**Background**

We build small drilling rigs and mobile crushers, hire most of them out and pay for their repairs. Each needs a self-propelled base: a steel-tracked crawler undercarriage without deck or engine. Our own machine frame is welded on top. We need 120 a year.

**Goals**

- Carry 8,000 kg in quarries and on wet sites, through mud and stone dust.
- Climb a 30° slope fully loaded, and stay parked there with no oil pressure.
- Turn on the spot on firm ground.
- Travel at 4 km/h or more on the level.
- Press on the ground with no more than 65 kPa on average.
- Survive a stone caught between a chain and its wheels.
- Let one person retension a track from outside, with no covers removed.
- Let a field crew change rollers, driving wheels and shoes without cutting or welding.

**Constraints**

- Length 3,450 mm, width 2,250 mm, height 720 mm at most.
- Mass 2,400 kg at most.
- At least 250 mm of clearance under the middle metre of the width, on hard ground.
- Our machine supplies each track with 100 L/min of oil, at 210 bar continuously and 300 bar at peak. The hoses end in G3/4 fittings for the working lines and G1/4 for the small ones.
- Our depots stock shoes for 135 mm chain, with M12 bolts in two rows 46 mm apart, at spans of 80 and 104 mm. The chain must take them.
- Cost to make: 16,000 euros at most.
- The maker is a medium-sized firm in the earthmoving trade. It cuts, bends, welds, machines, heat-treats and paints steel, and has regular suppliers of castings, forgings, mouldings, hydraulics, electrical parts and springs.

## Design

## What 10.4 tonnes asks of two tracks

I size at the mass limit: 8,000 + 2,400 kg, or 102 kN.

- **Slope:** 102 × sin 30° = 51 kN, plus a tenth of the load on the ground as rolling drag, 9 kN. Together 60 kN, or 30 kN a track.
- **Turning on the spot:** with friction of 0.7, the drag moment is 0.7 × 102 × 2.46 / 4 = 44 kN m. Over a 1.65 m gauge that is 27 kN a track, and 32 kN with rolling drag. This governs.
- **Rollers:** 102 / 12 = 8.5 kN each. With one track resting on a single stone, one roller takes about 50 kN.

A 1.40 m gauge would raise the turning pull to 36.5 kN, more than the 35.8 kN that the drive gives continuously. I take 1,650 mm.

## Choices that the limits settle

| Choice | Loses | Taken |
|---|---|---|
| Shoe width | 300 mm: 102 / (2 × 0.30 × 2.46) = 69 kPa | 350 mm: 59 kPa |
| Wheel centres | 2,800 mm fills the length limit, but turning takes 35 kN a track and leaves nothing spare | 2,462 mm |
| Sprocket | 25 teeth: 8,200 / 0.271 = 30 kN, too little to turn, and about 730 mm high | 21 teeth, pitch radius 229 mm: 36 kN |
| Motor | fixed 63 cm³: 2.8 km/h; fixed 37 cm³: 21 kN a track | switches between both |
| Recoil | outer spring alone: 58 kN, so the idler gives way in ordinary reversing | two nested springs, 76 kN |
| Side frame | steel casting: large patterns and much machining for 240 a year | welded plate and bar, which serves the cost aim |

## Pull at the sprocket

| Case | Torque per sprocket |
|---|---|
| Slope, 30 kN × 0.229 m | 6,900 N m |
| Turning, 32 kN × 0.229 m | 7,300 N m |
| Drive at 210 bar | 8,200 N m |
| Drive at 300 bar | 11,700 N m |

I buy the drive complete: piston motor, 46.8:1 planetary gearbox, hub bearings, counterbalance valve and spring-applied brake. In second speed the hub turns at 335° a second. One turn moves 10.5 links, so the base travels at 4.8 km/h.

The bushings enter every second gap of the sprocket. With 21 teeth they use the other gaps on the next turn, which spreads the wear. The sprocket's bore, 265.3 mm, passes over the 250 mm drum, so it comes off with the drive in place.

Twelve M16 bolts on a 250 mm circle hold the drive. Peak torque asks 11,700 / 0.125 = 94 kN of friction. At about 110 kN a bolt and a friction of 0.15 they give 198 kN, provided that the faces stay unpainted.

The chain pulls 82 mm outside the drive's seat. With a stone caught and the recoil at its stop, both runs together pull 108 kN: 108 × 0.082 m = 8.9 kN m. The 20 mm drive plate and the 10 mm guard band are welded into a channel to carry it. The seat is faced and bored after welding, because weld shrinkage would tilt it.

## Keeping the chain tight, and letting a stone through

In reverse the idler takes twice the chain's pull: 2 × 8,200 / 0.229 = 72 kN at rated torque and 102 kN at peak. The springs are caged at 58.3 + 17.6 = 76 kN, so the idler stays still at rated torque, by 6%; the springs' order must keep their fitted load above 72 kN. At 800 N/mm it gives 33 mm at peak torque, inside its 40 mm travel. The stop comes at 108 kN.

A 70 mm grease ram sets the tension. It sees 76,000 / 3,850 mm² = 197 bar at preload and 280 bar at the stop. The cylinder can go back 45 mm to free the chain and forward 35 mm to take up wear. The valve lies behind a window in the outer wall.

At the stop each end of the idler shaft carries 54 kN, 63 mm from the middle of its bush. That bends the 42 mm journal to about 480 MPa, too much for C45. The shafts are of 42CrMo4.

## Frame, rollers and beams

Each side frame is a box: two 10 mm walls on 35 × 20 mm strips under a 10 mm top plate. The roller shafts bear on the strips through flats, so the bolts don't carry the machine's weight.

Six rollers a side stand 345 mm apart. That is 2.56 links, so neighbouring rollers don't cross joints together. One carrier roller near mid-span roughly halves the free upper run, which cuts its sag to about a quarter at the same tension.

Three 130 × 160 × 8 mm tubes tie the sides together and take the buyer's welds. With the whole payload at the middle of one tube, and the ground bearing at the tracks' middles, the moment is 78.5 × 1.65 / 4 = 32.4 kN m. At the vent hole's section that is about 175 MPa against a yield of 355. The hole's edge sees about three times as much, so the hole must move toward the tube's end.

## What each family is made of

| Pieces | Material | Process, and what it asks |
|---|---|---|
| Walls, top, end and drive plates | S355 | laser-cut; flat outlines |
| Strips, rails, bars, beams | S355 | sawn from stock sections |
| Links, 11,280 a year of each hand | 23MnB4 | drop forged, which repays the dies; 5° draft, machined eyes |
| Roller halves and brackets | C45 | forged; one half serves both ends |
| Idler | 42CrMo4 | sand cast, machined, treads hardened |
| Roller, idler and carrier shafts | 42CrMo4 | turned, journals hardened and ground |
| Track bushings | 16MnCr5 | turned, case hardened, ground |
| Bearing bushes | phosphor bronze | turned |
| Sprocket | C45 | flame-cut, milled, teeth hardened |
| Grease ram | C45 | turned, ground, hard chromed |
| Recoil springs | spring steel | coiled |

Bought: drives, shoes, face seals, rod seals, grease valves and fasteners. Rollers and idlers share one bush, one bush carrier and one seal, which keeps the depot's stock short.

## Hoses

The hoses enter through a notch in each guard cover and go straight to the motor's G3/4 and G1/4 ports. Plugs close these for delivery. There is no wiring.

## Building it, and repairing it

Weld the side frames, then the beams; machine the drive seats and roller holes; paint. Cage the springs in a guarded press. Slide each idler set into its fork, then fit the rollers from below, the carrier rollers, drives and sprockets. Close each chain with its master pins.

In the field, jack the frame and slacken the chain. Four M14 bolts free a roller and four M12 bolts a shoe. For a sprocket, drive out a master pin, lay the chain back and undo twelve M16 screws.

## Check against the brief

| Target | Verdict |
|---|---|
| 8,000 kg payload | beams met by calculation, 175 MPa against 355, once the vent holes move; frame twisting on uneven ground to be worked out and tested |
| Mud and stone dust | face seals on all rollers and idlers; their life to be tested |
| 30° slope | pull met: 72 kN continuous against 60; grip on the slope to be tested |
| Parked without oil | to be tested; the brake must hold 5,800 N m at each sprocket, which its maker must confirm first |
| Turning on the spot | met by calculation, 36 kN against 32; to be tested |
| 4 km/h | met: 4.8 |
| 65 kPa | met: 59 at the mass limit |
| Caught stone | to be tested; 40 mm of recoil; stress in the drive plate and its welds at 108 kN to be worked out first |
| Retensioning from outside | met: the valve's window, 105 × 95 mm, has no cover |
| Field changes | met for rollers and shoes, four bolts each; for sprockets to be tested, since a master pin must be driven out, with a tool still to be chosen |
| Length, width, height | met: about 3,110 mm with the idler fully forward, 2,000, 645, against 3,450, 2,250, 720 |
| 2,400 kg | met on estimate: the pieces add up to about 2,100 kg, above the specification's 1,830, which must be corrected; to be weighed |
| 250 mm clearance | met: 290 under the beams |
| Oil supply and ports | ports met: G3/4 and G1/4; the buyer must confirm a 35 bar pilot and a drain at 3 bar or less |
| Stocked shoes | met: M12, rows 46 mm apart, spans 80 and 104 |
| 16,000 euros | not costed; stock sections, shared bearings and forged links serve it; quotes to be gathered before release |

Weak spots that stay open:

- The drive guards hang to about 148 mm above the ground and, with their cover bolts, reach 21 mm inward past the shoes, where stones can strike them. They need a deflector, which isn't in the model yet.
- Full recoil leaves an estimated 83 mm of slack, and the chain jumps a tooth at about 91. This must be worked out for a worn chain, and the stop tube lengthened if it fails.
- At the stop the springs reach 742 and 807 MPa before the curvature factor, about 1,040 and 1,130 with it; their maker must work out set and fatigue. Their ends must be ground flat, an extra operation to order.
- The beams have no bolt pattern, so the machine above can't be unbolted; the brief has it welded on.

design.py (build123d, millimetres) builds the pieces and their assembly, and ends with product, the parts list, where each made piece names the folder of its shop programs. Part 1 of 3:

FILE: design.py
"""Steel crawler undercarriage for 8 t: two side frames, three cross beams, hydraulic travel drives, 135 mm chain."""

import functools
import math
from collections import namedtuple

from build123d import *


# ---- Layout. x runs from the sprockets to the idlers. Sizes across are measured from the middle of a track, outward positive.
GAUGE, AXLE_Z, CENTRES = 1650, 320, 2462
SIDES = (-1, 1)  # right track, left track
PAYLOAD_KG = 8000

# ---- Chain and shoes: x along a link from its middle, y toward the shoe, z across
PITCH, LINKS, TEETH = 135, 47, 21
PITCH_R = PITCH / 2 / math.sin(2 * math.pi / TEETH)  # every second gap takes a bushing
FIRST_PIN, BEND_BACK, BEND_ROUND = 264, 10, 45  # degrees: where the chain runs onto the sprocket; how far a joint bends
MASTERS = (30, 45)  # the two joints with master pins, counted from the first pin
RAIL_Y, PAD_Y = 36, 39
LINK_IN, LINK_MID, LINK_OUT, BOSS_OUT = 27, 44.5, 62, 68
EYE_R, BOSS_D, LINK_PLAY = 30, 45, 1
BOSS_FLAT = 17  # on the rail's side of the pin boss: rail and tread may wear 7 before a roller's flange meets it
STEP_X, CRANK_R, RELIEF_R, EYE_LEAD = 30, 5, 4, 0.8  # the crank, its forged and its milled fillet, and the bores' lead-in
DRAFT, FORGE_STOCK = 5, 2.5
PIN_D, PIN_L, PIN_BORE = 22.26, 140, 22.2
BUSHING_D, BUSHING_L, BUSHING_BORE, BUSHING_ID = 34.94, 96, 34.85, 22.5
COUNTERBORE_D, COUNTERBORE_Z = 36, 50
MASTER_PIN_D, MASTER_BUSHING_L, SPACER_D, SPACER_L = 22.25, 89, 35.9, 5.3  # the spacers fill the counterbores, and leave 0.2 a side
BOLT_X, NARROW_SPAN, WIDE_SPAN, SHOE_HOLE = 23, 80, 104, 12.5
SHOE_BOLTS = [(-BOLT_X, NARROW_SPAN / 2), (BOLT_X, WIDE_SPAN / 2)]
NUT_SEAT_Y, NUT_AF, NUT_H = 27, 19, 14
WINDOW_W, WINDOW_H, WINDOW_R, WINDOW_Y, SEAT_W, SEAT_H = 25, 38, 8, 6, 22, 15
SHOE_W, SHOE_T, SHOE_FRONT, SHOE_BACK = 350, 8, 73, -71
GROUSER_X, GROUSER_ROOT, GROUSER_TOP, TIP_Y = 46, 15, 7, 85
LIP_FROM, LIP_DROP, TAIL_FROM, TAIL_RISE = 55, 4, -48, 10
NOTCH_X, NOTCH_IN, NOTCH_OUT = 59, 24, 71

# ---- Side frame
FRAME_HALF, WALL_T, FRAME_LOW, FRAME_TOP, TOP_LIP = 120, 10, 200, 430, 4
END_X, END_T, END_LOW, END_TOP, END_OUT = 260, 25, 195, 470, 125
PLATE_T = 20  # drive plate and cylinder flange
FRAME_X0, FRAME_X1 = END_X + END_T, 2535
NOSE_X, NOSE_TOP, NOSE_LOW = 2490, 375, 240
STRIP_W, STRIP_T = 35, 20
STRIP_A = FRAME_HALF - STRIP_W / 2
WALL_LOW, WALL_TOP, INSIDE = FRAME_LOW + STRIP_T, FRAME_TOP - WALL_T, FRAME_HALF - WALL_T
GREASE_X, GREASE_Z, GREASE_W, GREASE_H = 1620, 325, 105, 95
SLOT_X, SLOT_HALF, SLOT_R = 2150, 68, 50
PRONG_W, NOSE_L = FRAME_HALF + TOP_LIP - SLOT_HALF, 52  # a plate covers the slope of each prong
NOSE_SLOPE = math.degrees(math.atan2(WALL_TOP - NOSE_TOP, FRAME_X1 - NOSE_X))
SCRAPER_L, SCRAPER_W, SCRAPER_T = 180, 30, 12
BULKHEAD_XS, BULKHEAD_T = (495, 1535), 25
FOOT_X = BULKHEAD_XS[1] + BULKHEAD_T
GUIDE_X, GUIDE_L, GUIDE_W, GUIDE_T, GUIDE_GAP, GUIDE_LEAD = 2065, 460, 30, 20, 82, 5  # the rails for idler and spring seat
FORK_BAR_L, FORK_BAR_W, FORK_BAR_T = 335, 40, 25  # under each prong of the top plate, for the idler's side load
DOUBLER_T, DOUBLER_LOW, PLUG_WELD_D, PLUG_WELD_XS, PLUG_WELD_ZS = 15, 250, 40, (1610, 1675, 1735, 1795, 1905, 2020), (295, 365)  # behind the front beams
TIE_XS, TIE_W = (905, 1905, 2172), 25  # between the roller strips, so that both walls share a roller's thrust
BEAM_XS, BEAM_W, BEAM_H, BEAM_WALL, BEAM_R, BEAM_TOP = (495, 1735, 2080), 130, 160, 8, 12, 450
BEAM_L = GAUGE - 2 * FRAME_HALF
RIB_ZS, RIB_W, RIB_T = (295, 400), 60, 10
RIB_L = BEAM_XS[0] - BEAM_W / 2 - FRAME_X0

# ---- Motor guard: x and y about the sprocket's axis
DRIVE_FACE, GUARD_FACE = -82, -186
FACED_D, FACED_DEPTH = 290, 2  # the drive's seat, faced and bored in the welded frame
PLATE_FACE = DRIVE_FACE + FACED_DEPTH
GUARD_FLOOR = PLATE_FACE - PLATE_T
GUARD_R, GUARD_T, GUARD_TOP, GUARD_LOW, GUARD_LAND, COVER_T = 165, 10, 138, -112, 7, 4  # the band stiffens the drive plate against the chain's pull
COVER_SCREW_R, COVER_SCREW_ANGLE, COVER_SCREW_X = 143, 124, 168
COVER_SCREWS = [*[(COVER_SCREW_R * math.cos(math.radians(COVER_SCREW_ANGLE)), s * COVER_SCREW_R * math.sin(math.radians(COVER_SCREW_ANGLE))) for s in SIDES],
                (COVER_SCREW_X, 122), (COVER_SCREW_X, -108)]
POST_D, POST_L = 22, GUARD_FLOOR - GUARD_FACE
HOSE_NOTCH_X, HOSE_NOTCH_LOW, HOSE_NOTCH_TOP = 193, -48, 74

# ---- Travel drive and sprocket: z outward
SPIGOT_D, MOUNT_PCD, MOUNT_BOLTS, MOUNT_PHASE = 210, 250, 12, 15
SPINDLE_FLANGE_D, SEAL_Z, HUB_FLANGE_D, HUB_FLANGE_T = 285, -56, 335, 24
HUB_SPIGOT_D, DRUM_D, DRUM_END, LID_T = 265, 250, 140, 14
SPROCKET_PCD, SPROCKET_BOLTS, HUB_TURN = 305, 12, FIRST_PIN - 6 * 360 / TEETH
SPROCKET_T, SPROCKET_WEB, SPROCKET_RIM_D, SPROCKET_BORE, SPROCKET_TIP_R = 32, 20, 365, 265.3, 238
SEAT_R, SEAT_ANGLE, TOOTH_R = 18, 52, 7
LID_PCD, LID_SCREWS, LID_BOSS_D = 232, 12, 50
LID_WEB = 10
LID_PLUGS = [(86, 0), (86, 180), (46, -80)]  # radius, angle
MODULE, RING_Z, SUN1_Z, PLANET1_Z, SUN2_Z, PLANET2_Z = 2.5, 85, 11, 37, 19, 33  # teeth
PLANETS1, PLANETS2, STAGE1, STAGE2, GEAR_PLAY = 3, 4, (102, 124), (36, 81), 0.3
ORBIT1, ORBIT2 = MODULE * (SUN1_Z + PLANET1_Z) / 2, MODULE * (SUN2_Z + PLANET2_Z) / 2
CARRIER_RATIO = -RING_Z / SUN2_Z
RATIO = 1 - (1 + RING_Z / SUN1_Z) * (1 + RING_Z / SUN2_Z)  # -46.8 motor turns for one of the hub
PLANET_PIN_D, POST_FILLET, NEEDLE_D, DRIVE_SEAL_D = 35, 2, 42, 228
MAIN_BEARING, MAIN_BEARING_ZS, MAIN_BALLS = (168, 205, 20), (-38, 0), 32  # bore, outside, width; they and their nut pass over the planets' posts
PISTONS, PISTON_D, PISTON_PCD, SWASH_ANGLE, SWASH_Z = 9, 20, 70, 17.5, -14  # 63 cm3 a turn
SHIFT_ANGLE, PIVOT_X, PIVOT_Y, PIVOT_D, SHIFT_X, SHIFT_D, SHIFT_L, SHIFT_ROOM = 7, -14, 42, 16, 44, 18, 14, 4  # the swash plate rocks back to 37 cm3 for second speed
MOTOR_D, MOTOR_END, BARREL_D, BARREL, HEAD_END = 170, -118, 100, (-112, -50), -176
BRAKE_D, BRAKE_Z, BRAKE_PLATE_T, BRAKE_SPRINGS = 132, -88, 2.5, 8
Port = namedtuple("Port", "thread pitch depth stud collar high key")  # an ISO 228 port and its DIN 908 plug
MAIN_PORT, SMALL_PORT = Port(26.44, 1.814, 18, 16, 32, 4, 12), Port(13.16, 1.337, 14, 12, 18, 3, 6)  # G3/4 and G1/4
HEAD_L, HEAD_W, PORT_Y, PORT_Z, MAIN_WAY_D, DRAIN_X, PILOT_Y, PILOT_Z = 140, 120, 32, -152, 16, -22, -35, -162
BALANCE_X, BALANCE_D, SPEED_X, SPEED_Z, SPEED_D, GALLERY_Y, GALLERY_D = 37, 24, -58, -135, 14, 53, 5  # the valves in the port head

# ---- Bottom rollers, and the bearing that they share with the idlers: z across, from the middle
ROLLERS, ROLLER_X0, ROLLER_PITCH = 6, 365, 345
ROLLER_XS = [ROLLER_X0 + k * ROLLER_PITCH for k in range(ROLLERS)]
TREAD_R, FLANGE_R, WAIST_R, ROLLER_HALF = 65, 77, 50, 76
TREAD_FROM, TREAD_TO, HUB_FACE, RECESS_D, WAIST_BORE = 26, 64, 60, 100, 66
WAIST_RING_D, WAIST_RING_SEAT = 72, 4  # the ring that both halves are pressed onto, which centres them for welding
ROLLER_Z = TIP_Y + RAIL_Y + TREAD_R
FLAT_Y = FRAME_LOW - ROLLER_Z
SLEEVE_D, SLEEVE_FROM, SLEEVE_NOSE_D, PRESS = 75, 9, 68, 0.09
RING_AT, RING_T, RING_GROOVE_W, RING_GROOVE_D = 55, 2.5, 2.65, 81
MOUTH_D, MOUTH_ANGLE = 78, 30  # the O-ring passes the ring's groove freely, and a cone then leads it in
SLEEVE_SEAT_TO = RING_AT - (MOUTH_D - SLEEVE_D) / 2 / math.tan(math.radians(MOUTH_ANGLE))
SLEEVE_GROOVE_AT, SLEEVE_GROOVE_W, SLEEVE_GROOVE_D = 42, 3.1, 71  # for an O-ring 70 x 2.5
BUSH_D, BUSH_TO, BUSH_FLANGE_D, BUSH_FLANGE_T = 48, 47, 56, 2.7
OIL_GROOVE_W, OIL_GROOVE_DEPTH = 5, 0.8  # round the middle of every bush
CLOSE_IN, LEAD_IN = 0.15, 1  # what a bush's bore loses as it is pressed in; the chamfer that leads a rubber ring in
JOURNAL_D, RUNNING, COLLAR_D, COLLAR_HALF, SHAFT_END_D, SHOULDER = 42, 0.08, 54, 6, 35, 72
SHAFT_GROOVE_AT, SHAFT_GROOVE_W, SHAFT_GROOVE_D = 74, 2.7, 31.8  # for an O-ring 31 x 2
SNAP_AT, SNAP_WIRE, SNAP_RECESS_D, SNAP_PLAY = 114.5, 2.5, 41, 0.3  # DIN 7993 A35: it keeps the brackets on until they are bolted, and takes no thrust
OIL_BORE, OIL_PLUG_D, OIL_TAP, OIL_HOLE, OIL_PAST = 16.5, 18, 13, 5, 4
WHEEL_SEAL, CARRIER_SEAL, SEAL_FACE = 45, 38, 61.5  # bores of the metal face seals 45 x 58 and 38 x 51
SEAL_DEPTH, SEAL_RAMP, SEAL_LIP, SEAL_UNDERCUT = 9, 10, 7.9, 0.4  # their housing: a ramp behind a retaining lip, which lies so far outside the seal's bore
TORIC_AT, TORIC_CORD, TORIC_OVER = 6.3, 6, 4.5  # their rubber rings, squeezed by a sixth between ramp and cone
OIL_TO = -SEAL_FACE - OIL_PAST
OIL_HOLES = [(0, True), *[(s * z, through) for z, through in (((SLEEVE_FROM + BUSH_TO) / 2, False), (SEAL_FACE, True)) for s in SIDES]]  # oil room, both bushes, both seals; those right through also vent
DISC_D, DISC_FROM, DISC_TO = 94, 63, 79
BRACKET_W, BRACKET_BOSS_R, EAR_Y, BRACKET_BOLT_X, BRACKET_HOLE = 142, 37, -18, 52, 15.5

# ---- Idler and tensioner
IDLER_R, IDLER_RIB_R, IDLER_RIB_HALF, IDLER_HALF, IDLER_RIM_R = 182.5, 196, 22, 58, 160  # the rib only guides: it clears the bushings by 5
IDLER_HUB_D, IDLER_WEB, IDLER_HOLES, IDLER_HOLE_D, IDLER_HOLE_R, IDLER_PHASE = 110, 18, 4, 46, 118, 112
SLIDE_L, SLIDE_H, SLIDE_OUT, SLIDE_BOSS_D, SLIDE_BOLT_Y, SLIDE_PIN_D = 110, 79, 108, 78, 27, 10
SLIDE_CHAMFER = 9  # on slide blocks and spring seat, to pass the 7 mm fillet welds between rails and walls
ARM_A, ARM_T, ARM_H, ARM_TAP = 91, 20, 75, 24
SLACKEN, TAKE_UP, RECOIL = 45, 35, 40  # the idler goes back to open the chain, forward as it wears, and back on its spring
LIFT = 13  # the tensioner lies above the axle, where its spring clears the rollers
TENSION_Z = AXLE_Z + LIFT
FOOT_L, FOOT_D, RAM_D, RAM_L, RAM_PLAY = 40, 90, 70, 140, 0.06  # for 360 bar: 200 at the springs' preload, 280 at their stop
RAM_SPIGOT_D, RAM_SPIGOT_AF, RAM_SPIGOT_L, RAM_NOSE, SPIGOT_PLAY = 40, 32, 48, 7, 3  # its flats turn the valve to the window; it floats, so that the ram follows its cylinder
FOOT_PIN_D, FOOT_PIN_L, FOOT_PIN_AT = 8, 60, -30
GREASE_BORE, VALVE_AT, VALVE_FLAT, VALVE_SPOT_D = 16, 24, 40, 28
CYLINDER_X = FOOT_X + FOOT_L + SLACKEN
CYLINDER_D, CYLINDER_L, CYLINDER_BORE, CYLINDER_DEPTH = 95, 200, 70.5, 146
CYLINDER_HEAD_D, CYLINDER_HEAD_L, CYLINDER_COLLAR_D, FLANGE_PRESS = 100, 30, 115, 0.08
FLANGE_TOP_W, FLANGE_PLAY = 120, 2  # the flange's flat top slides under the top plate
WIPER_D, WIPER_L, U_CUP_D, U_CUP_AT, U_CUP_L = 80, 7, 85, 11, 11  # rod seal 70 x 85 x 10
WEAR_RING_D, WEAR_RING_AT, WEAR_RING_L = 73, 26, 25  # guide strip 25 x 1.5
# In reverse the idler takes twice the chain's pull. Two nested springs of opposite hand keep it still at the drive's rated torque, and off its stop at the peak; its whole recoil gives too little slack to jump a tooth
SPRING_D, SPRING_WIRE, SPRING_COILS, SPRING_L, SPRING_FREE = 165, 33, 10, 485, 596  # 525 N/mm: 58.3 kN as fitted
INNER_SPRING_D, INNER_SPRING_WIRE, INNER_SPRING_COILS, INNER_SPRING_FREE = 95, 19, 11, 379  # 275 N/mm: 17.6 kN as fitted
SEAT_X, SEAT_T = CYLINDER_X + CYLINDER_HEAD_L + SPRING_L, 32
ARM_X = SEAT_X + SEAT_T
ARM_L = CENTRES - SLIDE_L / 2 - ARM_X
INNER_SPRING_L = SEAT_X - CYLINDER_X - CYLINDER_L
STOP_D, STOP_WALL, STOP_L = 54, 8, INNER_SPRING_L - RECOIL  # it also centres the springs
STOP_BEVEL = 5  # the tube's weld lies flush in it, clear of the inner spring's end coil
ROD_D, ROD_PITCH, ROD_IN, ROD_THREAD, ROD_NUT_H = 27, 2, 30, 40, 27
ROD_L = ARM_X + ROD_NUT_H + 3 - (CYLINDER_X + CYLINDER_L - ROD_IN)

# ---- Carrier roller: z outward
CARRIER_X, CARRIER_Z, CARRIER_R, CARRIER_HALF, CARRIER_RIB_R, CARRIER_RIB_HALF = 1215, 487, 35, 66, 44, 20
CARRIER_SHAFT_D, CARRIER_BORE, CARRIER_CUP_D, CARRIER_CUP_AT, CARRIER_BUSH_L = 25, 32, 40, 49, 30
CARRIER_FLANGE_D, CARRIER_FLANGE_T, CARRIER_HEAD_D, CARRIER_HEAD_T, THRUST_T = 38, 3, 36, 5, 2
CAP_SEAL_D, CAP_SEAL_DEPTH = 45.4, 1.5  # for an O-ring 40 x 2
CAP_D, CAP_T, CAP_PCD, CAP_SCREWS, CAP_SPIGOT_L = 68, 6, 55, 4, 6.7
STAND_A, STAND_T, STAND_W, STAND_TOP, STAND_FOOT_W, STAND_FOOT_T, STAND_SLIT, CLAMP_Y = -113, 32, 76, 34, 140, 12, 3, 21
CLAMP_D, CLAMP_PLAY = 24, 0.02
CARRIER_SEAL_FACE, SEAL_GAP, SEAL_COLLAR_D, SEAL_COLLAR_PRESS = -63.5, 3, 64, 0.05
CARRIER_IN, COLLAR_MOUTH = CARRIER_SEAL_FACE + SEAL_GAP / 2, CARRIER_SEAL_FACE - SEAL_GAP / 2
CARRIER_OIL_BORE, CARRIER_PLUG_D = 10.5, 12
CARRIER_OIL_HOLES = [(0, True), (CARRIER_SEAL_FACE, True), *[(s * (CARRIER_CUP_AT - CARRIER_BUSH_L / 2), False) for s in SIDES]]


# ---- Sketch helpers
def outline(points, plane=Plane.XY):
    """A closed outline. A third number rounds that corner, or chamfers it if it is negative."""
    with BuildSketch(plane) as sketch:
        Polygon(*[p[:2] for p in points], align=None)
        for u, v, size in (p for p in points if len(p) == 3):
            corner = sketch.vertices().sort_by_distance((u, v, 0))[0]
            fillet(corner, size) if size > 0 else chamfer(corner, -size)
    return sketch.sketch


def half_section(points):
    """The outline of a round piece, as radius and height."""
    return outline(points, Plane.XZ)


def both_ways(points):
    """A half section and its mirror image below z = 0."""
    return [*points, *[(p[0], -p[1], *p[2:]) for p in reversed(points)]]


def polar(radius, degrees):
    return radius * math.cos(math.radians(degrees)), radius * math.sin(math.radians(degrees))


def ring_of(count, pcd, phase=0):
    return [polar(pcd / 2, phase + k * 360 / count) for k in range(count)]


def ring_section(bore, outside, z0, z1):
    return half_section([(bore / 2, z0), (outside / 2, z0), (outside / 2, z1), (bore / 2, z1)])


DOWN, UP = (Align.CENTER, Align.CENTER, Align.MAX), (Align.CENTER, Align.CENTER, Align.MIN)


# ---- Chain
def link_slab(way):
    """One of a link's two offset halves at the parting: way 1 holds the pin's eye, way -1 the bushing's."""
    eye, rail, pad = PITCH / 2, -RAIL_Y - FORGE_STOCK, PAD_Y + FORGE_STOCK
    with BuildSketch(Plane.XY.offset(LINK_MID)) as sketch:
        with BuildLine():
            Polyline((eye, EYE_R), (eye - 16, EYE_R), (eye - 26, pad), (-STEP_X, pad), (-STEP_X, rail), (eye + 8, rail), (eye + 18, -30), Vector(eye, 0) + polar(EYE_R, -25))
            CenterArc((eye, 0), EYE_R, -25, 115)
        make_face()
        if way < 0:
            mirror(about=Plane.YZ, mode=Mode.REPLACE)
    return sketch.sketch


@functools.cache
def link_forging():
    with BuildPart() as link:
        extrude(link_slab(1), LINK_OUT - LINK_MID, dir=(0, 0, 1), taper=DRAFT)
        extrude(link_slab(-1), LINK_MID - LINK_IN, dir=(0, 0, -1), taper=DRAFT)
        fillet([e for e in link.edges().filter_by(Axis.Y) if abs(abs(e.center().X) - STEP_X) + abs(e.center().Z - LINK_MID) < 0.01], CRANK_R)
        with BuildSketch(Plane.XY.offset(LINK_OUT)):
            with Locations((PITCH / 2, 0)):
                Circle(BOSS_D / 2)
            split(bisect_by=Plane.XZ.offset(BOSS_FLAT), keep=Keep.BOTTOM)
        extrude(amount=BOSS_OUT - LINK_OUT, taper=DRAFT)
        fillet(link.faces().filter_by(Plane.XY).filter_by_position(Axis.Z, LINK_OUT - 0.01, LINK_OUT + 0.01)[0].inner_wires()[0].edges(), 2)
        for level, way in ((LINK_OUT, -1), (LINK_IN, 1)):
            grow = (LINK_OUT - LINK_MID) * math.tan(math.radians(DRAFT))
            with BuildSketch(Plane.XY.offset(level)) as mouths:
                with Locations(*[(x, WINDOW_Y) for x, _ in SHOE_BOLTS]):
                    RectangleRounded(WINDOW_W + 2 * grow, WINDOW_H + 2 * grow, WINDOW_R + grow)
            extrude(amount=LINK_OUT - LINK_MID, dir=(0, 0, way), taper=DRAFT, mode=Mode.SUBTRACT)
    return link.part


@functools.cache
def make_right_link():
    with BuildPart() as link:
        add(link_forging())
        split(bisect_by=Plane.XZ.offset(RAIL_Y), keep=Keep.BOTTOM)
        split(bisect_by=Plane.XZ.offset(-PAD_Y), keep=Keep.TOP)
        relief = LINK_MID + LINK_PLAY  # room for the next link's narrow end
        extrude(outline([(STEP_X, 0), (PITCH, 0), (PITCH, relief), (STEP_X, relief, RELIEF_R)], Plane.XZ), PITCH, both=True, mode=Mode.SUBTRACT)
        with BuildSketch():
            with Locations((-PITCH / 2, 0)):
                Circle(BUSHING_BORE / 2)
            with Locations((PITCH / 2, 0)):
                Circle(PIN_BORE / 2)
            with Locations(*[(x, NUT_SEAT_Y - SEAT_H / 2) for x, _ in SHOE_BOLTS]):
                Rectangle(SEAT_W, SEAT_H)
        extrude(amount=BOSS_OUT, mode=Mode.SUBTRACT)
        with Locations((PITCH / 2, 0, 0)):
            Cylinder(COUNTERBORE_D / 2, COUNTERBORE_Z, align=UP, mode=Mode.SUBTRACT)
        for x, z, bore in ((-PITCH / 2, LINK_IN, BUSHING_BORE), (PITCH / 2, COUNTERBORE_Z, PIN_BORE)):
            with Locations((x, 0, z)):
                Cone(bore / 2 + EYE_LEAD, bore / 2 - EYE_LEAD, 2 * EYE_LEAD, align=UP, mode=Mode.SUBTRACT)
        with BuildSketch(Plane.XZ.offset(-PAD_Y)):
            with Locations(*SHOE_BOLTS):
                Circle(SHOE_HOLE / 2)
        extrude(amount=PAD_Y - NUT_SEAT_Y + 1, mode=Mode.SUBTRACT)
    return link.part


def make_left_link():
    with BuildPart() as link:
        add(make_right_link())
        mirror(about=Plane.XY, mode=Mode.REPLACE)
    return link.part


def make_shoe():
    """A length of rolled grouser bar, notched and punched."""
    face, tail, lip = PAD_Y + SHOE_T, (SHOE_BACK + 2, PAD_Y + TAIL_RISE + 5), (SHOE_FRONT - 1.5, PAD_Y)
    with BuildPart() as shoe:
        with BuildSketch() as section:
            with BuildLine():
                TangentArc((TAIL_FROM, PAD_Y), (SHOE_BACK, PAD_Y + TAIL_RISE), tangent=(-1, 0))
                Line((TAIL_FROM, PAD_Y), (LIP_FROM, PAD_Y))
                TangentArc((LIP_FROM, PAD_Y), (SHOE_FRONT, PAD_Y - LIP_DROP), tangent=(1, 0))
                Line((SHOE_BACK, PAD_Y + TAIL_RISE), tail)
                TangentArc((TAIL_FROM, face), tail, tangent=(-1, 0))
                Polyline((TAIL_FROM, face), (GROUSER_X - GROUSER_ROOT / 2, face), (GROUSER_X - GROUSER_TOP / 2, TIP_Y), (GROUSER_X + GROUSER_TOP / 2, TIP_Y),
                         (GROUSER_X + GROUSER_ROOT / 2, face), lip, (SHOE_FRONT, PAD_Y - LIP_DROP))
            make_face()
            fillet([v for v in section.vertices() if abs(v.Y - face) < 0.01 and v.X > 0], 4)
            fillet(section.vertices().group_by(Axis.Y)[-1], 2)
        extrude(amount=SHOE_W / 2, both=True)
        with BuildSketch(Plane.XZ.offset(-face - 1)):
            with Locations(*[(NOTCH_X + 15, s * (NOTCH_IN + NOTCH_OUT) / 2) for s in SIDES]):  # notches over the links' eyes let mud out
                RectangleRounded(30, NOTCH_OUT - NOTCH_IN + 2, 6)
            with Locations(*[(x, s * z) for x, z in SHOE_BOLTS for s in SIDES]):
                Circle(SHOE_HOLE / 2)
        extrude(amount=SHOE_T + LIP_DROP + 2, mode=Mode.SUBTRACT)
    return shoe.part


def make_track_pin(d=PIN_D):
    with BuildPart() as pin:
        revolve(half_section(both_ways([(d / 2, PIN_L / 2, -1), (0, PIN_L / 2)])), Axis.Z)
    return pin.part


def make_master_pin():
    with BuildPart() as pin:
        add(make_track_pin(MASTER_PIN_D))
        with Locations((0, 0, PIN_L / 2)):  # the dimple that marks it
            Cone(0, 4, 4, align=DOWN, mode=Mode.SUBTRACT)
    return pin.part


def make_track_bushing(length=BUSHING_L):
    with BuildPart() as bushing:
        revolve(half_section(both_ways([(BUSHING_D / 2, length / 2, -1), (BUSHING_ID / 2, length / 2)])), Axis.Z)
    return bushing.part


def make_master_bushing():
    return make_track_bushing(MASTER_BUSHING_L)


def make_master_spacer():
    with BuildPart() as spacer:
        revolve(half_section([(BUSHING_ID / 2, 0), (SPACER_D / 2, 0, -LEAD_IN), (SPACER_D / 2, SPACER_L), (BUSHING_ID / 2, SPACER_L)]), Axis.Z)
    return spacer.part


def make_joint_seal():
    high = COUNTERBORE_Z - BUSHING_L / 2
    with BuildPart() as seal:
        revolve(half_section([(11.3, 0), (17.2, high - 1), (17.2, high), (11.3, 1)]), Axis.Z)
    return seal.part


def make_shoe_bolt():
    with BuildPart() as bolt:
        with BuildSketch():
            RegularPolygon(NUT_AF / 2, 6, major_radius=False)
        extrude(amount=5.5)
        revolve(half_section([(0, 5.5), (9.2, 5.5), (7.5, 7.8), (4, 9.2), (0, 9.2)]), Axis.Z)
        Cylinder(6, 36, align=DOWN)
    return bolt.part


def make_shoe_nut():
    with BuildPart() as nut:
        Box(NUT_AF, NUT_AF, NUT_H, align=DOWN)
        Hole(6)
    return nut.part


# ---- Side frames and beams. Upright plates are drawn as they stand, seen from the right.
def wall_outline():
    return outline([(FRAME_X0, WALL_LOW), (NOSE_X, WALL_LOW), (FRAME_X1, NOSE_LOW), (FRAME_X1, NOSE_TOP), (NOSE_X, WALL_TOP), (FRAME_X0, WALL_TOP)])


def make_inner_wall():
    with BuildPart() as wall:
        extrude(wall_outline(), WALL_T)
    return wall.part


def make_outer_wall():
    with BuildPart() as wall:
        extrude(wall_outline(), WALL_T)
        with BuildSketch():
            with Locations((GREASE_X, GREASE_Z)):
                RectangleRounded(GREASE_W, GREASE_H, 10)
        extrude(amount=WALL_T, mode=Mode.SUBTRACT)
    return wall.part


def make_top_plate():
    half = FRAME_HALF + TOP_LIP
    with BuildPart() as top:
        with BuildSketch():
            with Locations((FRAME_X0, 0)):
                Rectangle(NOSE_X - FRAME_X0, 2 * half, align=(Align.MIN, Align.CENTER))
            with Locations((SLOT_X, 0)):
                RectangleRounded(FRAME_X1, 2 * SLOT_HALF, SLOT_R, align=(Align.MIN, Align.CENTER), mode=Mode.SUBTRACT)
            with Locations(*[(x, half) for x in BEAM_XS]):
                Rectangle(BEAM_W + 2, 2 * TOP_LIP, mode=Mode.SUBTRACT)
        extrude(amount=WALL_T)
    return top.part


STRIP_HOLES = [x + s * BRACKET_BOLT_X for x in ROLLER_XS for s in SIDES]


def make_roller_strip():
    with BuildPart() as strip:
        extrude(outline([(FRAME_X0, 0), (NOSE_X - STRIP_T, 0), (NOSE_X, STRIP_T), (FRAME_X0, STRIP_T)], Plane.XZ), STRIP_W / 2, both=True)
        with Locations(*[(x, 0, STRIP_T) for x in STRIP_HOLES]):
            Hole(7, STRIP_T)  # M14
    return strip.part


def make_end_plate():
    with BuildPart() as plate:
        extrude(outline([(GUARD_FACE - COVER_T, END_LOW), (END_OUT, END_LOW), (END_OUT, END_TOP), (GUARD_FACE - COVER_T, END_TOP)]), END_T)
    return plate.part


def make_bulkhead():
    with BuildPart() as plate:
        extrude(outline([(-INSIDE, WALL_LOW + 10), (INSIDE, WALL_LOW + 10), (INSIDE, WALL_TOP, -10), (-INSIDE, WALL_TOP, -10)]), BULKHEAD_T)
        with BuildSketch():
            with Locations((0, TENSION_Z)):
                Circle((RAM_SPIGOT_D + SPIGOT_PLAY) / 2)
                Rectangle(2 * RAM_SPIGOT_D, RAM_SPIGOT_AF + SPIGOT_PLAY, mode=Mode.INTERSECT)
        extrude(amount=BULKHEAD_T, mode=Mode.SUBTRACT)
    return plate.part


def make_doubler():
    """Welded to the inner wall all round and through its holes, and to bulkhead, top plate and rails."""
    with BuildPart() as plate:
        extrude(outline([(FOOT_X, DOUBLER_LOW), (GUIDE_X, DOUBLER_LOW), (GUIDE_X, WALL_TOP), (FOOT_X, WALL_TOP)]), DOUBLER_T)
        with Locations(*[(x, z, DOUBLER_T) for x in PLUG_WELD_XS for z in PLUG_WELD_ZS]):
            Hole(PLUG_WELD_D / 2)
    return plate.part


def make_slide_rail():
    """Its running face is z = 0."""
    with BuildPart() as rail:
        extrude(outline([(0, 0), (GUIDE_L, 0, -GUIDE_LEAD), (GUIDE_L, GUIDE_T), (0, GUIDE_T)], Plane.XZ), GUIDE_W / 2, both=True)
    return rail.part


def make_fork_bar():
    with BuildPart() as bar:
        Box(FORK_BAR_L, FORK_BAR_W, FORK_BAR_T, align=(Align.MIN, Align.CENTER, Align.MAX))
    return bar.part


def make_nose_plate():
    with BuildPart() as plate:
        Box(NOSE_L, PRONG_W, WALL_T, align=(Align.MIN, Align.CENTER, Align.MIN))
    return plate.part


TIE_L = 2 * (FRAME_HALF - STRIP_W)


def make_cross_tie():
    with BuildPart() as tie:
        Box(TIE_W, TIE_L, STRIP_T, align=(Align.MIN, Align.CENTER, Align.MIN))
    return tie.part


def make_scraper():
    with BuildPart() as bar:
        Box(SCRAPER_W, SCRAPER_L, SCRAPER_T, align=UP)
    return bar.part


def make_rib():
    with BuildPart() as rib:
        Box(RIB_L, RIB_W, RIB_T, align=(Align.MIN, Align.CENTER, Align.MIN))
    return rib.part


def make_cross_beam():
    with BuildPart() as beam:
        with BuildSketch(Plane.XZ):
            RectangleRounded(BEAM_W, BEAM_H, BEAM_R)
            RectangleRounded(BEAM_W - 2 * BEAM_WALL, BEAM_H - 2 * BEAM_WALL, BEAM_R - BEAM_WALL, mode=Mode.SUBTRACT)
        extrude(amount=BEAM_L / 2, both=True)
        with Locations((0, 0, -BEAM_H / 2)):  # vent and drain
            Cylinder(4, BEAM_WALL, align=UP, mode=Mode.SUBTRACT)
    return beam.part


def make_beam_cap():
    high = BEAM_TOP - FRAME_TOP
    with BuildPart() as cap:
        extrude(outline([(-BEAM_W / 2, 0), (BEAM_W / 2, 0), (BEAM_W / 2, high, BEAM_R), (-BEAM_W / 2, high, BEAM_R)]), WALL_T)
    return cap.part


# ---- Motor guard
def guard_tangent(y):
    """The angle round the guard at which a straight from the end plate, at height y, meets it."""
    return math.degrees(math.atan2(y, END_X) + math.copysign(math.acos(GUARD_R / math.hypot(END_X, y)), y))


def guard_outline(grow=0):
    radius, angles = GUARD_R + grow, [guard_tangent(y) for y in (GUARD_TOP, GUARD_LOW)]
    ends = [(END_X, y + grow / math.sin(math.radians(a))) for y, a in zip((GUARD_TOP, GUARD_LOW), angles)]
    with BuildSketch() as sketch:
        with BuildLine():
            Polyline(polar(radius, angles[0]), *ends, polar(radius, angles[1]))
            ThreePointArc(polar(radius, angles[1]), (-radius, 0), polar(radius, angles[0]))
        make_face()
    return sketch.sketch


def make_right_drive_plate():
    face = PLATE_T - FACED_DEPTH
    with BuildPart() as plate:
        extrude(guard_outline(GUARD_LAND), PLATE_T, dir=(0, 0, 1))
        revolve(half_section([(0, 0), (SPIGOT_D / 2, 0), (SPIGOT_D / 2, face, -LEAD_IN), (FACED_D / 2, face), (FACED_D / 2, PLATE_T), (0, PLATE_T)]), Axis.Z, mode=Mode.SUBTRACT)
        with Locations(*[(x, y, face) for x, y in ring_of(MOUNT_BOLTS, MOUNT_PCD, MOUNT_PHASE)]):
            Hole(17.5 / 2)
    return plate.part


def make_left_drive_plate():
    with BuildPart() as plate:
        add(make_right_drive_plate())
        mirror(about=Plane.XY, mode=Mode.REPLACE)
    return plate.part


def guard_leg(y):
    """The band's straight end is cut square, and stops where its outer edge meets the end plate."""
    return math.sqrt(END_X**2 + y**2 - GUARD_R**2)


def make_guard_band():
    angles = [guard_tangent(y) for y in (GUARD_TOP, GUARD_LOW)]

    def edge(radius):
        return [Vector(polar(radius, a)) + Vector(polar(guard_leg(y), a - math.copysign(90, y))) for a, y in zip(angles, (GUARD_TOP, GUARD_LOW))]

    with BuildPart() as band:
        with BuildSketch():
            with BuildLine():
                for radius in (GUARD_R, GUARD_R - GUARD_T):
                    ThreePointArc(polar(radius, angles[0]), (-radius, 0), polar(radius, angles[1]))
                    for a, end in zip(angles, edge(radius)):
                        Line(polar(radius, a), end)
                for outer, inner in zip(edge(GUARD_R), edge(GUARD_R - GUARD_T)):
                    Line(outer, inner)
            make_face()
        extrude(amount=POST_L, dir=(0, 0, 1))
    return band.part


def make_guard_cover():
    with BuildPart() as cover:
        with BuildSketch():
            add(guard_outline())
            with Locations((END_X - 2, 0)):
                Rectangle(10, 2 * GUARD_R, align=(Align.MIN, Align.CENTER), mode=Mode.SUBTRACT)
            with Locations((HOSE_NOTCH_X, HOSE_NOTCH_LOW)):
                RectangleRounded(100, HOSE_NOTCH_TOP - HOSE_NOTCH_LOW, 5, align=(Align.MIN, Align.MIN), mode=Mode.SUBTRACT)
            with Locations(*COVER_SCREWS):
                Circle(6, mode=Mode.SUBTRACT)
        extrude(amount=COVER_T, dir=(0, 0, 1))
    return cover.part


def make_cover_post():
    with BuildPart() as post:
        Cylinder(POST_D / 2, POST_L, align=UP)
        with Locations((0, 0, POST_L)):
            Hole(5, 22)  # M10
            Hole(8.5 / 2, 26)
    return post.part


# ---- Sprocket
def sprocket_outline():
    step = 360 / TEETH
    seat = Vector(PITCH_R, 0)
    flank = seat + polar(SEAT_R, 180 - SEAT_ANGLE)
    way = Vector(polar(1, 90 - SEAT_ANGLE))
    tip = Vector(polar(SPROCKET_TIP_R, step / 2))
    reach = ((tip - flank).dot(tip) - 2) / way.dot(tip.normalized()) / SPROCKET_TIP_R
    crest = flank + way * (reach - TOOTH_R / 2)
    low = lambda p: Vector(p.X, -p.Y)
    with BuildSketch() as sketch:
        with BuildLine():
            for k in range(TEETH):
                at = lambda p, n=0: p.rotate(Axis.Z, (k + n) * step)
                ThreePointArc(at(low(flank)), at(seat - Vector(SEAT_R, 0)), at(flank))
                Line(at(flank), at(crest))
                TangentArc(at(crest), at(low(crest), 1), tangent=at(way))
                Line(at(low(crest), 1), at(low(flank), 1))
        make_face()
    return sketch.sketch


SPROCKET_HOLES = ring_of(SPROCKET_BOLTS, SPROCKET_PCD)


def make_sprocket():
    with BuildPart() as sprocket:
        extrude(sprocket_outline(), SPROCKET_T, dir=(0, 0, 1))
        revolve(half_section([(0, SPROCKET_WEB), (SPROCKET_RIM_D / 2, SPROCKET_WEB, 2), (SPROCKET_RIM_D / 2, SPROCKET_T), (0, SPROCKET_T)]), Axis.Z, mode=Mode.SUBTRACT)
        with Locations((0, 0, SPROCKET_WEB)):
            Hole(SPROCKET_BORE / 2)
            with Locations(*SPROCKET_HOLES):
                Hole(17.5 / 2)
    return sprocket.part


# ---- Bottom rollers
def seal_housing(bore, mouth, way):
    """From the mouth to the floor: lead-in, retaining lip, and the ramp that the rubber ring rolls on."""
    lip, lead, land, widest = bore / 2 + SEAL_LIP, 0.6, 1.2, 2.2
    floor = lip + SEAL_UNDERCUT - (SEAL_DEPTH - widest) * math.tan(math.radians(SEAL_RAMP))
    return [(r, mouth + way * depth) for r, depth in ((lip + lead, 0), (lip, lead), (lip, land), (lip + SEAL_UNDERCUT, widest), (floor, SEAL_DEPTH))]


SLEEVE_SEAT = [(MOUTH_D / 2, RING_AT), (SLEEVE_D / 2, SLEEVE_SEAT_TO), (SLEEVE_D / 2, SLEEVE_FROM), (WAIST_BORE / 2, SLEEVE_FROM)]


def roller_half_section():
    return half_section([(WAIST_BORE / 2, WAIST_RING_SEAT), (WAIST_RING_D / 2, WAIST_RING_SEAT), (WAIST_RING_D / 2, 0, -0.5), (WAIST_R, 0, -5), (WAIST_R, TREAD_FROM - 6, 4), (TREAD_R, TREAD_FROM, 3),
                         (TREAD_R, TREAD_TO, 2), (FLANGE_R, TREAD_TO + 3, 3), (FLANGE_R, ROLLER_HALF, 3), (RECESS_D / 2, ROLLER_HALF, -1), (RECESS_D / 2, HUB_FACE, 1), (MOUTH_D / 2, HUB_FACE, -0.5), *SLEEVE_SEAT])


def make_roller_half():
    with BuildPart() as half:
        revolve(roller_half_section(), Axis.Z)
        revolve(ring_section(SLEEVE_D - 2, RING_GROOVE_D, RING_AT, RING_AT + RING_GROOVE_W), Axis.Z, mode=Mode.SUBTRACT)
    return half.part


WAIST_RING = (WAIST_BORE, WAIST_RING_D + 0.06, 0.1 - WAIST_RING_SEAT, WAIST_RING_SEAT - 0.1)


def make_waist_ring():
    with BuildPart() as ring:
        revolve(ring_section(*WAIST_RING), Axis.Z)
    return ring.part


def sleeve_section():
    r, floor = (SLEEVE_D + PRESS) / 2, HUB_FACE - SEAL_DEPTH
    return half_section([(BUSH_D / 2, SLEEVE_FROM, -0.5), (r, SLEEVE_FROM, -1), (r, RING_AT, -0.5), (SLEEVE_NOSE_D / 2, RING_AT), (SLEEVE_NOSE_D / 2, HUB_FACE),
                         *seal_housing(WHEEL_SEAL, HUB_FACE, -1), (BUSH_D / 2, floor)])


def make_bush_carrier():
    with BuildPart() as sleeve:
        revolve(sleeve_section(), Axis.Z)
        revolve(ring_section(SLEEVE_GROOVE_D, SLEEVE_D + 2, SLEEVE_GROOVE_AT, SLEEVE_GROOVE_AT + SLEEVE_GROOVE_W), Axis.Z, mode=Mode.SUBTRACT)
    return sleeve.part


def flanged_bush_section(bore, outside, length, flange, thick):
    """The flange lies below z = 0."""
    inner, outer = (bore + CLOSE_IN) / 2, (outside + PRESS) / 2
    return half_section([(inner, -thick, -0.5), (flange / 2, -thick), (flange / 2, 0), (outer, 0), (outer, length, -0.5), (inner, length, -0.5)])


def oil_groove(bore, length):
    """Its diameter, and where it starts and ends."""
    return bore + CLOSE_IN + 2 * OIL_GROOVE_DEPTH, (length - OIL_GROOVE_W) / 2, (length + OIL_GROOVE_W) / 2


def grooved_bush(bore, outside, length, flange, thick):
    with BuildPart() as bush:
        revolve(flanged_bush_section(bore, outside, length, flange, thick), Axis.Z)
        revolve(ring_section(bore, *oil_groove(bore, length)), Axis.Z, mode=Mode.SUBTRACT)
    return bush.part


def make_roller_bush():
    return grooved_bush(JOURNAL_D, BUSH_D, BUSH_TO - SLEEVE_FROM, BUSH_FLANGE_D, BUSH_FLANGE_T)


def cross_holes(holes):
    """From a shaft's oil bore to its unloaded side, or right through."""
    return [Plane((0, 0, z), z_dir=(0, 1, 0)) * Cylinder(OIL_HOLE / 2, 2 * COLLAR_D, align=Align.CENTER if through else UP, mode=Mode.PRIVATE) for z, through in holes]


END_FIT = 0.05  # of a shaft's end in its bracket or block


def shaft_section(half):
    journal, end = (JOURNAL_D - RUNNING) / 2, (SHAFT_END_D - END_FIT) / 2
    return half_section(both_ways([(COLLAR_D / 2, COLLAR_HALF, -0.5), (journal, COLLAR_HALF), (journal, SHOULDER, -0.5), (end, SHOULDER), (end, half, -1), (0, half)]))


def collared_shaft(half):
    with BuildPart() as shaft:
        revolve(shaft_section(half), Axis.Z)
        for s in SIDES:
            revolve(ring_section(SHAFT_GROOVE_D, JOURNAL_D, s * SHAFT_GROOVE_AT, s * (SHAFT_GROOVE_AT + SHAFT_GROOVE_W)), Axis.Z, mode=Mode.SUBTRACT)
        with Locations((0, 0, half)):
            Hole(OIL_PLUG_D / 2, OIL_TAP)  # M18 x 1.5
            Hole(OIL_BORE / 2, half - OIL_TO)
        add(cross_holes(OIL_HOLES), mode=Mode.SUBTRACT)
    return shaft.part


def make_roller_shaft():
    with BuildPart() as shaft:
        add(collared_shaft(FRAME_HALF))
        for s in SIDES:
            revolve(ring_section(SHAFT_END_D - SNAP_WIRE, JOURNAL_D, s * SNAP_AT, s * (SNAP_AT + SNAP_WIRE)), Axis.Z, mode=Mode.SUBTRACT)
            with Locations((0, FLAT_Y + 10, s * (DISC_TO + 25))):  # the flats bear on the roller strips
                Box(JOURNAL_D, 20, 50, mode=Mode.SUBTRACT)
    return shaft.part


@functools.cache
def bracket_forging():
    top, low = FLAT_Y + 5, EAR_Y - 5
    with BuildPart() as bracket:
        with BuildSketch(Plane.XY.offset(DISC_TO)) as plan:
            Circle(BRACKET_BOSS_R)
            split(bisect_by=Plane.XZ.offset(-top), keep=Keep.TOP)
            with Locations((0, (top + low) / 2)):
                RectangleRounded(BRACKET_W, top - low, 8)
        extrude(amount=FRAME_HALF - DISC_TO, taper=DRAFT)
        with Locations((0, 0, DISC_FROM)):
            Cone(DISC_D / 2 - (DISC_TO - DISC_FROM) * math.tan(math.radians(DRAFT)), DISC_D / 2, DISC_TO - DISC_FROM, align=UP)
    return bracket.part


def ear_relief(s):
    """What is milled from under an ear, to seat the bolt's head."""
    inner = BRACKET_BOSS_R - 3
    return outline([(s * inner, EAR_Y, 6.5), (s * BRACKET_W, EAR_Y), (s * BRACKET_W, -BRACKET_W), (s * inner, -BRACKET_W)], Plane.XY.offset(DISC_TO))


END_SEAT = [*seal_housing(WHEEL_SEAL, DISC_FROM, 1), (SHAFT_END_D / 2 + LEAD_IN, SHOULDER), (SHAFT_END_D / 2, SHOULDER + LEAD_IN)]
SNAP_FLOOR = SNAP_AT - SNAP_PLAY


def make_roller_bracket():
    with BuildPart() as bracket:
        add(bracket_forging())
        with Locations((0, FLAT_Y, DISC_TO)):
            Box(2 * BRACKET_W, 20, FRAME_HALF, align=(Align.CENTER, Align.MIN, Align.MIN), mode=Mode.SUBTRACT)
        for s in SIDES:
            extrude(ear_relief(s), FRAME_HALF, dir=(0, 0, 1), mode=Mode.SUBTRACT)
        revolve(half_section([(0, DISC_FROM), *END_SEAT, (SHAFT_END_D / 2, SNAP_FLOOR), (SNAP_RECESS_D / 2, SNAP_FLOOR), (SNAP_RECESS_D / 2, FRAME_HALF), (0, FRAME_HALF)]), Axis.Z, mode=Mode.SUBTRACT)
        with BuildSketch(Plane.XZ.offset(-FLAT_Y)):
            with Locations(*[(s * BRACKET_BOLT_X, STRIP_A) for s in SIDES]):
                Circle(BRACKET_HOLE / 2)
        extrude(amount=FLAT_Y - EAR_Y, mode=Mode.SUBTRACT)
    return bracket.part


def seal_ring(bore):
    """The lapped face is z = 0; a rubber ring on the cone behind it seals, and presses it against its fellow."""
    with BuildPart() as ring:
        revolve(half_section([(bore / 2 + r, z) for r, z in ((0, 0.6), (3.5, 0), (6.5, 0), (6.5, 2.2), (3.9, 2.2), (2, 9.4), (0, 9.4))]), Axis.Z)
    return ring.part


def make_retaining_ring():
    with BuildPart() as ring:
        revolve(ring_section(SLEEVE_D - 3, RING_GROOVE_D, 0, RING_T), Axis.Z, 345)
    return ring.part


def make_snap_ring():
    with BuildPart() as ring:
        with BuildSketch(Plane.XZ.rotated((0, 0, 138))):
            with Locations((SHAFT_END_D / 2, SNAP_WIRE / 2)):
                Circle(SNAP_WIRE / 2)
        revolve(axis=Axis.Z, revolution_arc=264)
    return ring.part


# ---- Idler and tensioner
def idler_section():
    web, hub = IDLER_WEB / 2, IDLER_HUB_D / 2
    return half_section(both_ways([(IDLER_RIB_R, IDLER_RIB_HALF, 4), (IDLER_R, IDLER_RIB_HALF), (IDLER_R, IDLER_HALF), (IDLER_RIM_R + 6, IDLER_HALF, 2),
                                   (IDLER_RIM_R, web, 10), (hub, web, 10), (hub - 3, HUB_FACE), (0, HUB_FACE)]))


def make_idler():
    with BuildPart() as idler:
        revolve(idler_section(), Axis.Z)
        seat = [*reversed(SLEEVE_SEAT), (MOUTH_D / 2, HUB_FACE - 0.5), (MOUTH_D / 2 + 0.5, HUB_FACE), (0, HUB_FACE)]
        revolve(half_section(both_ways(seat)), Axis.Z, mode=Mode.SUBTRACT)
        for s in SIDES:
            revolve(ring_section(SLEEVE_D - 2, RING_GROOVE_D, s * RING_AT, s * (RING_AT + RING_GROOVE_W)), Axis.Z, mode=Mode.SUBTRACT)
        with Locations(*ring_of(IDLER_HOLES, 2 * IDLER_HOLE_R)):
            Hole(IDLER_HOLE_D / 2)
    return idler.part


def make_idler_shaft():
    with BuildPart() as shaft:
        add(collared_shaft(SLIDE_OUT))
        with Locations(Plane((0, 0, -ARM_A), z_dir=(1, 0, 0))):
            Hole(SLIDE_PIN_D / 2)
    return shaft.part


def make_slide_block():
    with BuildPart() as block:
        with Locations((0, 0, DISC_TO)):
            Box(SLIDE_L, SLIDE_H, SLIDE_OUT - DISC_TO, align=UP)
            Cylinder(SLIDE_BOSS_D / 2, DISC_TO - DISC_FROM, align=DOWN)
        chamfer(block.edges().filter_by(Axis.X).group_by(Axis.Z)[-1], SLIDE_CHAMFER)
        revolve(half_section([(0, DISC_FROM), *END_SEAT, (SHAFT_END_D / 2, SLIDE_OUT), (0, SLIDE_OUT)]), Axis.Z, mode=Mode.SUBTRACT)
        with BuildSketch(Plane.YZ):
            with Locations(*[(s * SLIDE_BOLT_Y, ARM_A) for s in SIDES]):
                Circle(13.5 / 2)
            with Locations((0, ARM_A)):
                Circle(SLIDE_PIN_D / 2)
        extrude(amount=SLIDE_L / 2, both=True, mode=Mode.SUBTRACT)
    return block.part


ARM_HOLES = [(0, s * SLIDE_BOLT_Y) for s in SIDES]


def make_yoke_arm():
    """Two of them are welded to the spring seat, and screwed to the slide blocks."""
    with BuildPart() as arm:
        Box(ARM_T, ARM_H, ARM_L, align=UP)
        with Locations(*[(x, y, ARM_L) for x, y in ARM_HOLES]):
            Hole(6, ARM_TAP)  # M12
            Hole(10.2 / 2, ARM_TAP + 6)
    return arm.part


def disc_with(width, high, middle, corner):
    """The spring's end face, with a tongue that guides it."""
    with BuildSketch() as plan:
        Circle(SPRING_D / 2)
        add(outline([(u * width / 2, middle + v * high / 2, corner) for u, v in ((-1, -1), (1, -1), (1, 1), (-1, 1))]))
        fillet([v for v in plan.vertices() if abs(math.hypot(v.X, v.Y) - SPRING_D / 2) < 0.01 and abs(v.Y) > 1], 5)
    return plan.sketch


def flange_outline():
    top = WALL_TOP - FLANGE_PLAY - TENSION_Z
    return disc_with(FLANGE_TOP_W, top, top / 2, 5)


def make_cylinder_flange():
    bore = CYLINDER_HEAD_D / 2
    with BuildPart() as flange:
        extrude(flange_outline(), PLATE_T)
        revolve(half_section([(0, 0), (bore + LEAD_IN, 0), (bore, LEAD_IN), (bore, PLATE_T - LEAD_IN), (bore + LEAD_IN, PLATE_T), (0, PLATE_T)]), Axis.Z, mode=Mode.SUBTRACT)
    return flange.part

def make_spring_seat():
    with BuildPart() as seat:
        extrude(disc_with(2 * SLIDE_OUT, SLIDE_H, -LIFT, -SLIDE_CHAMFER), SEAT_T)
        with Locations((0, 0, SEAT_T)):
            Hole(ROD_D / 2 + 0.5)
    return seat.part


def make_stop_tube():
    with BuildPart() as tube:
        revolve(ring_section(STOP_D - 2 * STOP_WALL, STOP_D, 0, STOP_L), Axis.Z)
        chamfer(tube.faces().sort_by(Axis.Z)[0].outer_wire().edges(), STOP_BEVEL)
    return tube.part


def coil_spring(outside, wire, length):
    """The room that its coils take up"""
    with BuildPart() as spring:
        revolve(ring_section(outside - 2 * wire, outside, 0, length), Axis.Z)
    return spring.part


def make_recoil_spring():
    return coil_spring(SPRING_D, SPRING_WIRE, SPRING_L)


def make_inner_spring():
    return coil_spring(INNER_SPRING_D, INNER_SPRING_WIRE, INNER_SPRING_L)


def cylinder_section():
    """The spring presses the flange against the collar; nothing is welded to it."""
    bore, head, collar = CYLINDER_BORE / 2, (CYLINDER_HEAD_D + FLANGE_PRESS) / 2, CYLINDER_HEAD_L - PLATE_T
    return half_section([(WIPER_D / 2, 0, -0.5), (CYLINDER_COLLAR_D / 2, 0, -1), (CYLINDER_COLLAR_D / 2, collar), (head, collar), (head, CYLINDER_HEAD_L, -1), (CYLINDER_D / 2, CYLINDER_HEAD_L, 1),
                         (CYLINDER_D / 2, CYLINDER_L, -2), (0, CYLINDER_L), (0, CYLINDER_DEPTH), (bore, CYLINDER_DEPTH, 2), (bore, WIPER_L, -1), (WIPER_D / 2, WIPER_L)])


CYLINDER_GROOVES = [(U_CUP_D, U_CUP_AT, U_CUP_AT + U_CUP_L), (WEAR_RING_D, WEAR_RING_AT, WEAR_RING_AT + WEAR_RING_L)]


def make_grease_cylinder():
    with BuildPart() as cylinder:
        revolve(cylinder_section(), Axis.Z)
        for groove in CYLINDER_GROOVES:
            revolve(ring_section(RAM_D, *groove), Axis.Z, mode=Mode.SUBTRACT)
        with Locations((0, 0, CYLINDER_L)):
            Hole(ROD_D / 2, ROD_IN + 4)  # M27 x 2
            Hole((ROD_D - ROD_PITCH) / 2, ROD_IN + 8)
    return cylinder.part


def piston_section():
    ram, end = (RAM_D - RAM_PLAY) / 2, FOOT_L + RAM_L
    return half_section([(0, -RAM_SPIGOT_L), (RAM_SPIGOT_D / 2, -RAM_SPIGOT_L, -RAM_NOSE), (RAM_SPIGOT_D / 2, 0), (FOOT_D / 2, 0, -1), (FOOT_D / 2, FOOT_L, -1), (ram, FOOT_L), (ram, end - 6), (ram - 2, end), (0, end)])


def make_grease_piston():
    end = FOOT_L + RAM_L
    with BuildPart() as piston:
        revolve(piston_section(), Axis.Z)
        with Locations((0, 0, end)):
            Hole(GREASE_BORE / 2, end - VALVE_AT + 8)
        with Locations(*[(0, s * (RAM_SPIGOT_AF + 10) / 2, 0) for s in SIDES]):
            Box(RAM_SPIGOT_D, 10, RAM_SPIGOT_L, align=DOWN, mode=Mode.SUBTRACT)
        with Locations(Plane((0, 0, FOOT_PIN_AT), z_dir=(0, 1, 0))):
            Hole(FOOT_PIN_D / 2)
        with Locations(Plane((VALVE_FLAT, 0, VALVE_AT), z_dir=(1, 0, 0))):
            Cylinder(VALVE_SPOT_D / 2, 10, align=UP, mode=Mode.SUBTRACT)
            Hole(8, 18)  # M16 x 1.5
            Hole(14.5 / 2, VALVE_FLAT)
    return piston.part


def make_tie_rod():
    with BuildPart() as rod:
        revolve(half_section([(0, 0), (ROD_D / 2, 0, -2), (ROD_D / 2, ROD_L, -2), (0, ROD_L)]), Axis.Z)
    return rod.part


def make_rod_seal():
    """The lips are drawn as they spread before fitting."""
    with BuildPart() as seal:
        revolve(half_section([(RAM_D / 2, 0), (U_CUP_D / 2, 0), (U_CUP_D / 2 + 0.6, 10), (U_CUP_D / 2 - 2, 10), ((RAM_D + U_CUP_D) / 4, 5), (RAM_D / 2 + 2, 10), (RAM_D / 2 - 0.6, 10)]), Axis.Z)
    return seal.part


def make_wear_ring():
    with BuildPart() as ring:
        revolve(ring_section(RAM_D, WEAR_RING_D, 0.2, WEAR_RING_L - 0.2), Axis.Z, 355)
    return ring.part


def make_wiper():
    with BuildPart() as wiper:
        revolve(half_section([(RAM_D / 2, 0.5), (RAM_D / 2 + 2, 2), (RAM_D / 2 + 2.5, 0), (WIPER_D / 2, 0), (WIPER_D / 2, WIPER_L), (RAM_D / 2 + 1, WIPER_L), (RAM_D / 2, 2)]), Axis.Z)
    return wiper.part


def make_grease_valve():
    with BuildPart() as valve:
        with BuildSketch():
            RegularPolygon(11, 6, major_radius=False)
        extrude(amount=30)
        revolve(half_section([(0, -14), (8, -14, -1), (8, 0), (5, 0), (5, 34), (2.4, 37), (3.25, 40), (2, 43), (0, 43)]), Axis.Z)
    return valve.part


# ---- Carrier roller
def carrier_shell_section():
    cup, bore, cord = CARRIER_CUP_D / 2, CARRIER_BORE / 2, CARRIER_HALF - CAP_SEAL_DEPTH
    rib = both_ways([(CARRIER_R, -CARRIER_RIB_HALF - 2, 2), (CARRIER_RIB_R, 3 - CARRIER_RIB_HALF, 2)])
    return half_section([(CARRIER_R, CARRIER_IN, -0.5), *rib, (CARRIER_R, CARRIER_HALF, -0.5), (CAP_SEAL_D / 2, CARRIER_HALF), (CAP_SEAL_D / 2, cord), (cup, cord), (cup, CARRIER_CUP_AT), (bore, CARRIER_CUP_AT, -0.5),
                         (bore, -CARRIER_CUP_AT, -0.5), (cup, -CARRIER_CUP_AT), (cup, CARRIER_IN + SEAL_DEPTH), *reversed(seal_housing(CARRIER_SEAL, CARRIER_IN, 1))])


def make_carrier_shell():
    with BuildPart() as shell:
        revolve(carrier_shell_section(), Axis.Z)
        with Locations(*[(x, y, CARRIER_HALF) for x, y in ring_of(CAP_SCREWS, CAP_PCD)]):
            Hole(2, 9)  # M4
            Hole(3.3 / 2, 12)
    return shell.part


def make_carrier_bush():
    return grooved_bush(CARRIER_SHAFT_D, CARRIER_BORE, CARRIER_BUSH_L, CARRIER_FLANGE_D, CARRIER_FLANGE_T)


CARRIER_HEAD_AT, CARRIER_JOURNAL_D, CARRIER_SHOULDER = CARRIER_CUP_AT + CARRIER_FLANGE_T + 0.1, CARRIER_SHAFT_D - RUNNING, COLLAR_MOUTH - SEAL_DEPTH


def carrier_shaft_section():
    held, r, end = (CLAMP_D - CLAMP_PLAY) / 2, CARRIER_JOURNAL_D / 2, CARRIER_HEAD_AT + CARRIER_HEAD_T
    return half_section([(0, STAND_A), (held, STAND_A, -1), (held, CARRIER_SHOULDER), (r, CARRIER_SHOULDER), (r, CARRIER_HEAD_AT), (CARRIER_HEAD_D / 2, CARRIER_HEAD_AT), (CARRIER_HEAD_D / 2, end, -0.5), (0, end)])


def make_carrier_shaft():
    with BuildPart() as shaft:
        revolve(carrier_shaft_section(), Axis.Z)
        with Locations(Plane((0, 0, STAND_A), z_dir=(0, 0, -1))):
            Hole(CARRIER_PLUG_D / 2, OIL_TAP)  # M12 x 1.5
            Hole(CARRIER_OIL_BORE / 2)
        add(cross_holes(CARRIER_OIL_HOLES), mode=Mode.SUBTRACT)
    return shaft.part


def seal_collar_section():
    """The standing half of the seal's housing, between the shaft's shoulder and the stand"""
    bore, back = (CLAMP_D - CLAMP_PLAY - SEAL_COLLAR_PRESS) / 2, STAND_A + STAND_T
    return half_section([(bore, back), (SEAL_COLLAR_D / 2, back), (SEAL_COLLAR_D / 2, COLLAR_MOUTH, -0.5), *seal_housing(CARRIER_SEAL, COLLAR_MOUTH, -1), (bore, CARRIER_SHOULDER)])


def make_seal_collar():
    with BuildPart() as collar:
        revolve(seal_collar_section(), Axis.Z)
    return collar.part


def make_thrust_washer():
    with BuildPart() as washer:
        revolve(ring_section(20, CARRIER_FLANGE_D + 1.5, 0, THRUST_T), Axis.Z)
    return washer.part


def cap_section():
    spigot = (CARRIER_CUP_D - 0.1) / 2
    return half_section([(0, -CAP_SPIGOT_L), (spigot, -CAP_SPIGOT_L, -0.5), (spigot, 0), (CAP_D / 2, 0), (CAP_D / 2, CAP_T, -0.5), (0, CAP_T)])


def make_carrier_cap():
    with BuildPart() as cap:
        revolve(cap_section(), Axis.Z)
        with Locations(*[(x, y, CAP_T) for x, y in ring_of(CAP_SCREWS, CAP_PCD)]):
            CounterSinkHole(4.5 / 2, 9 / 2, counter_sink_angle=90)
    return cap.part
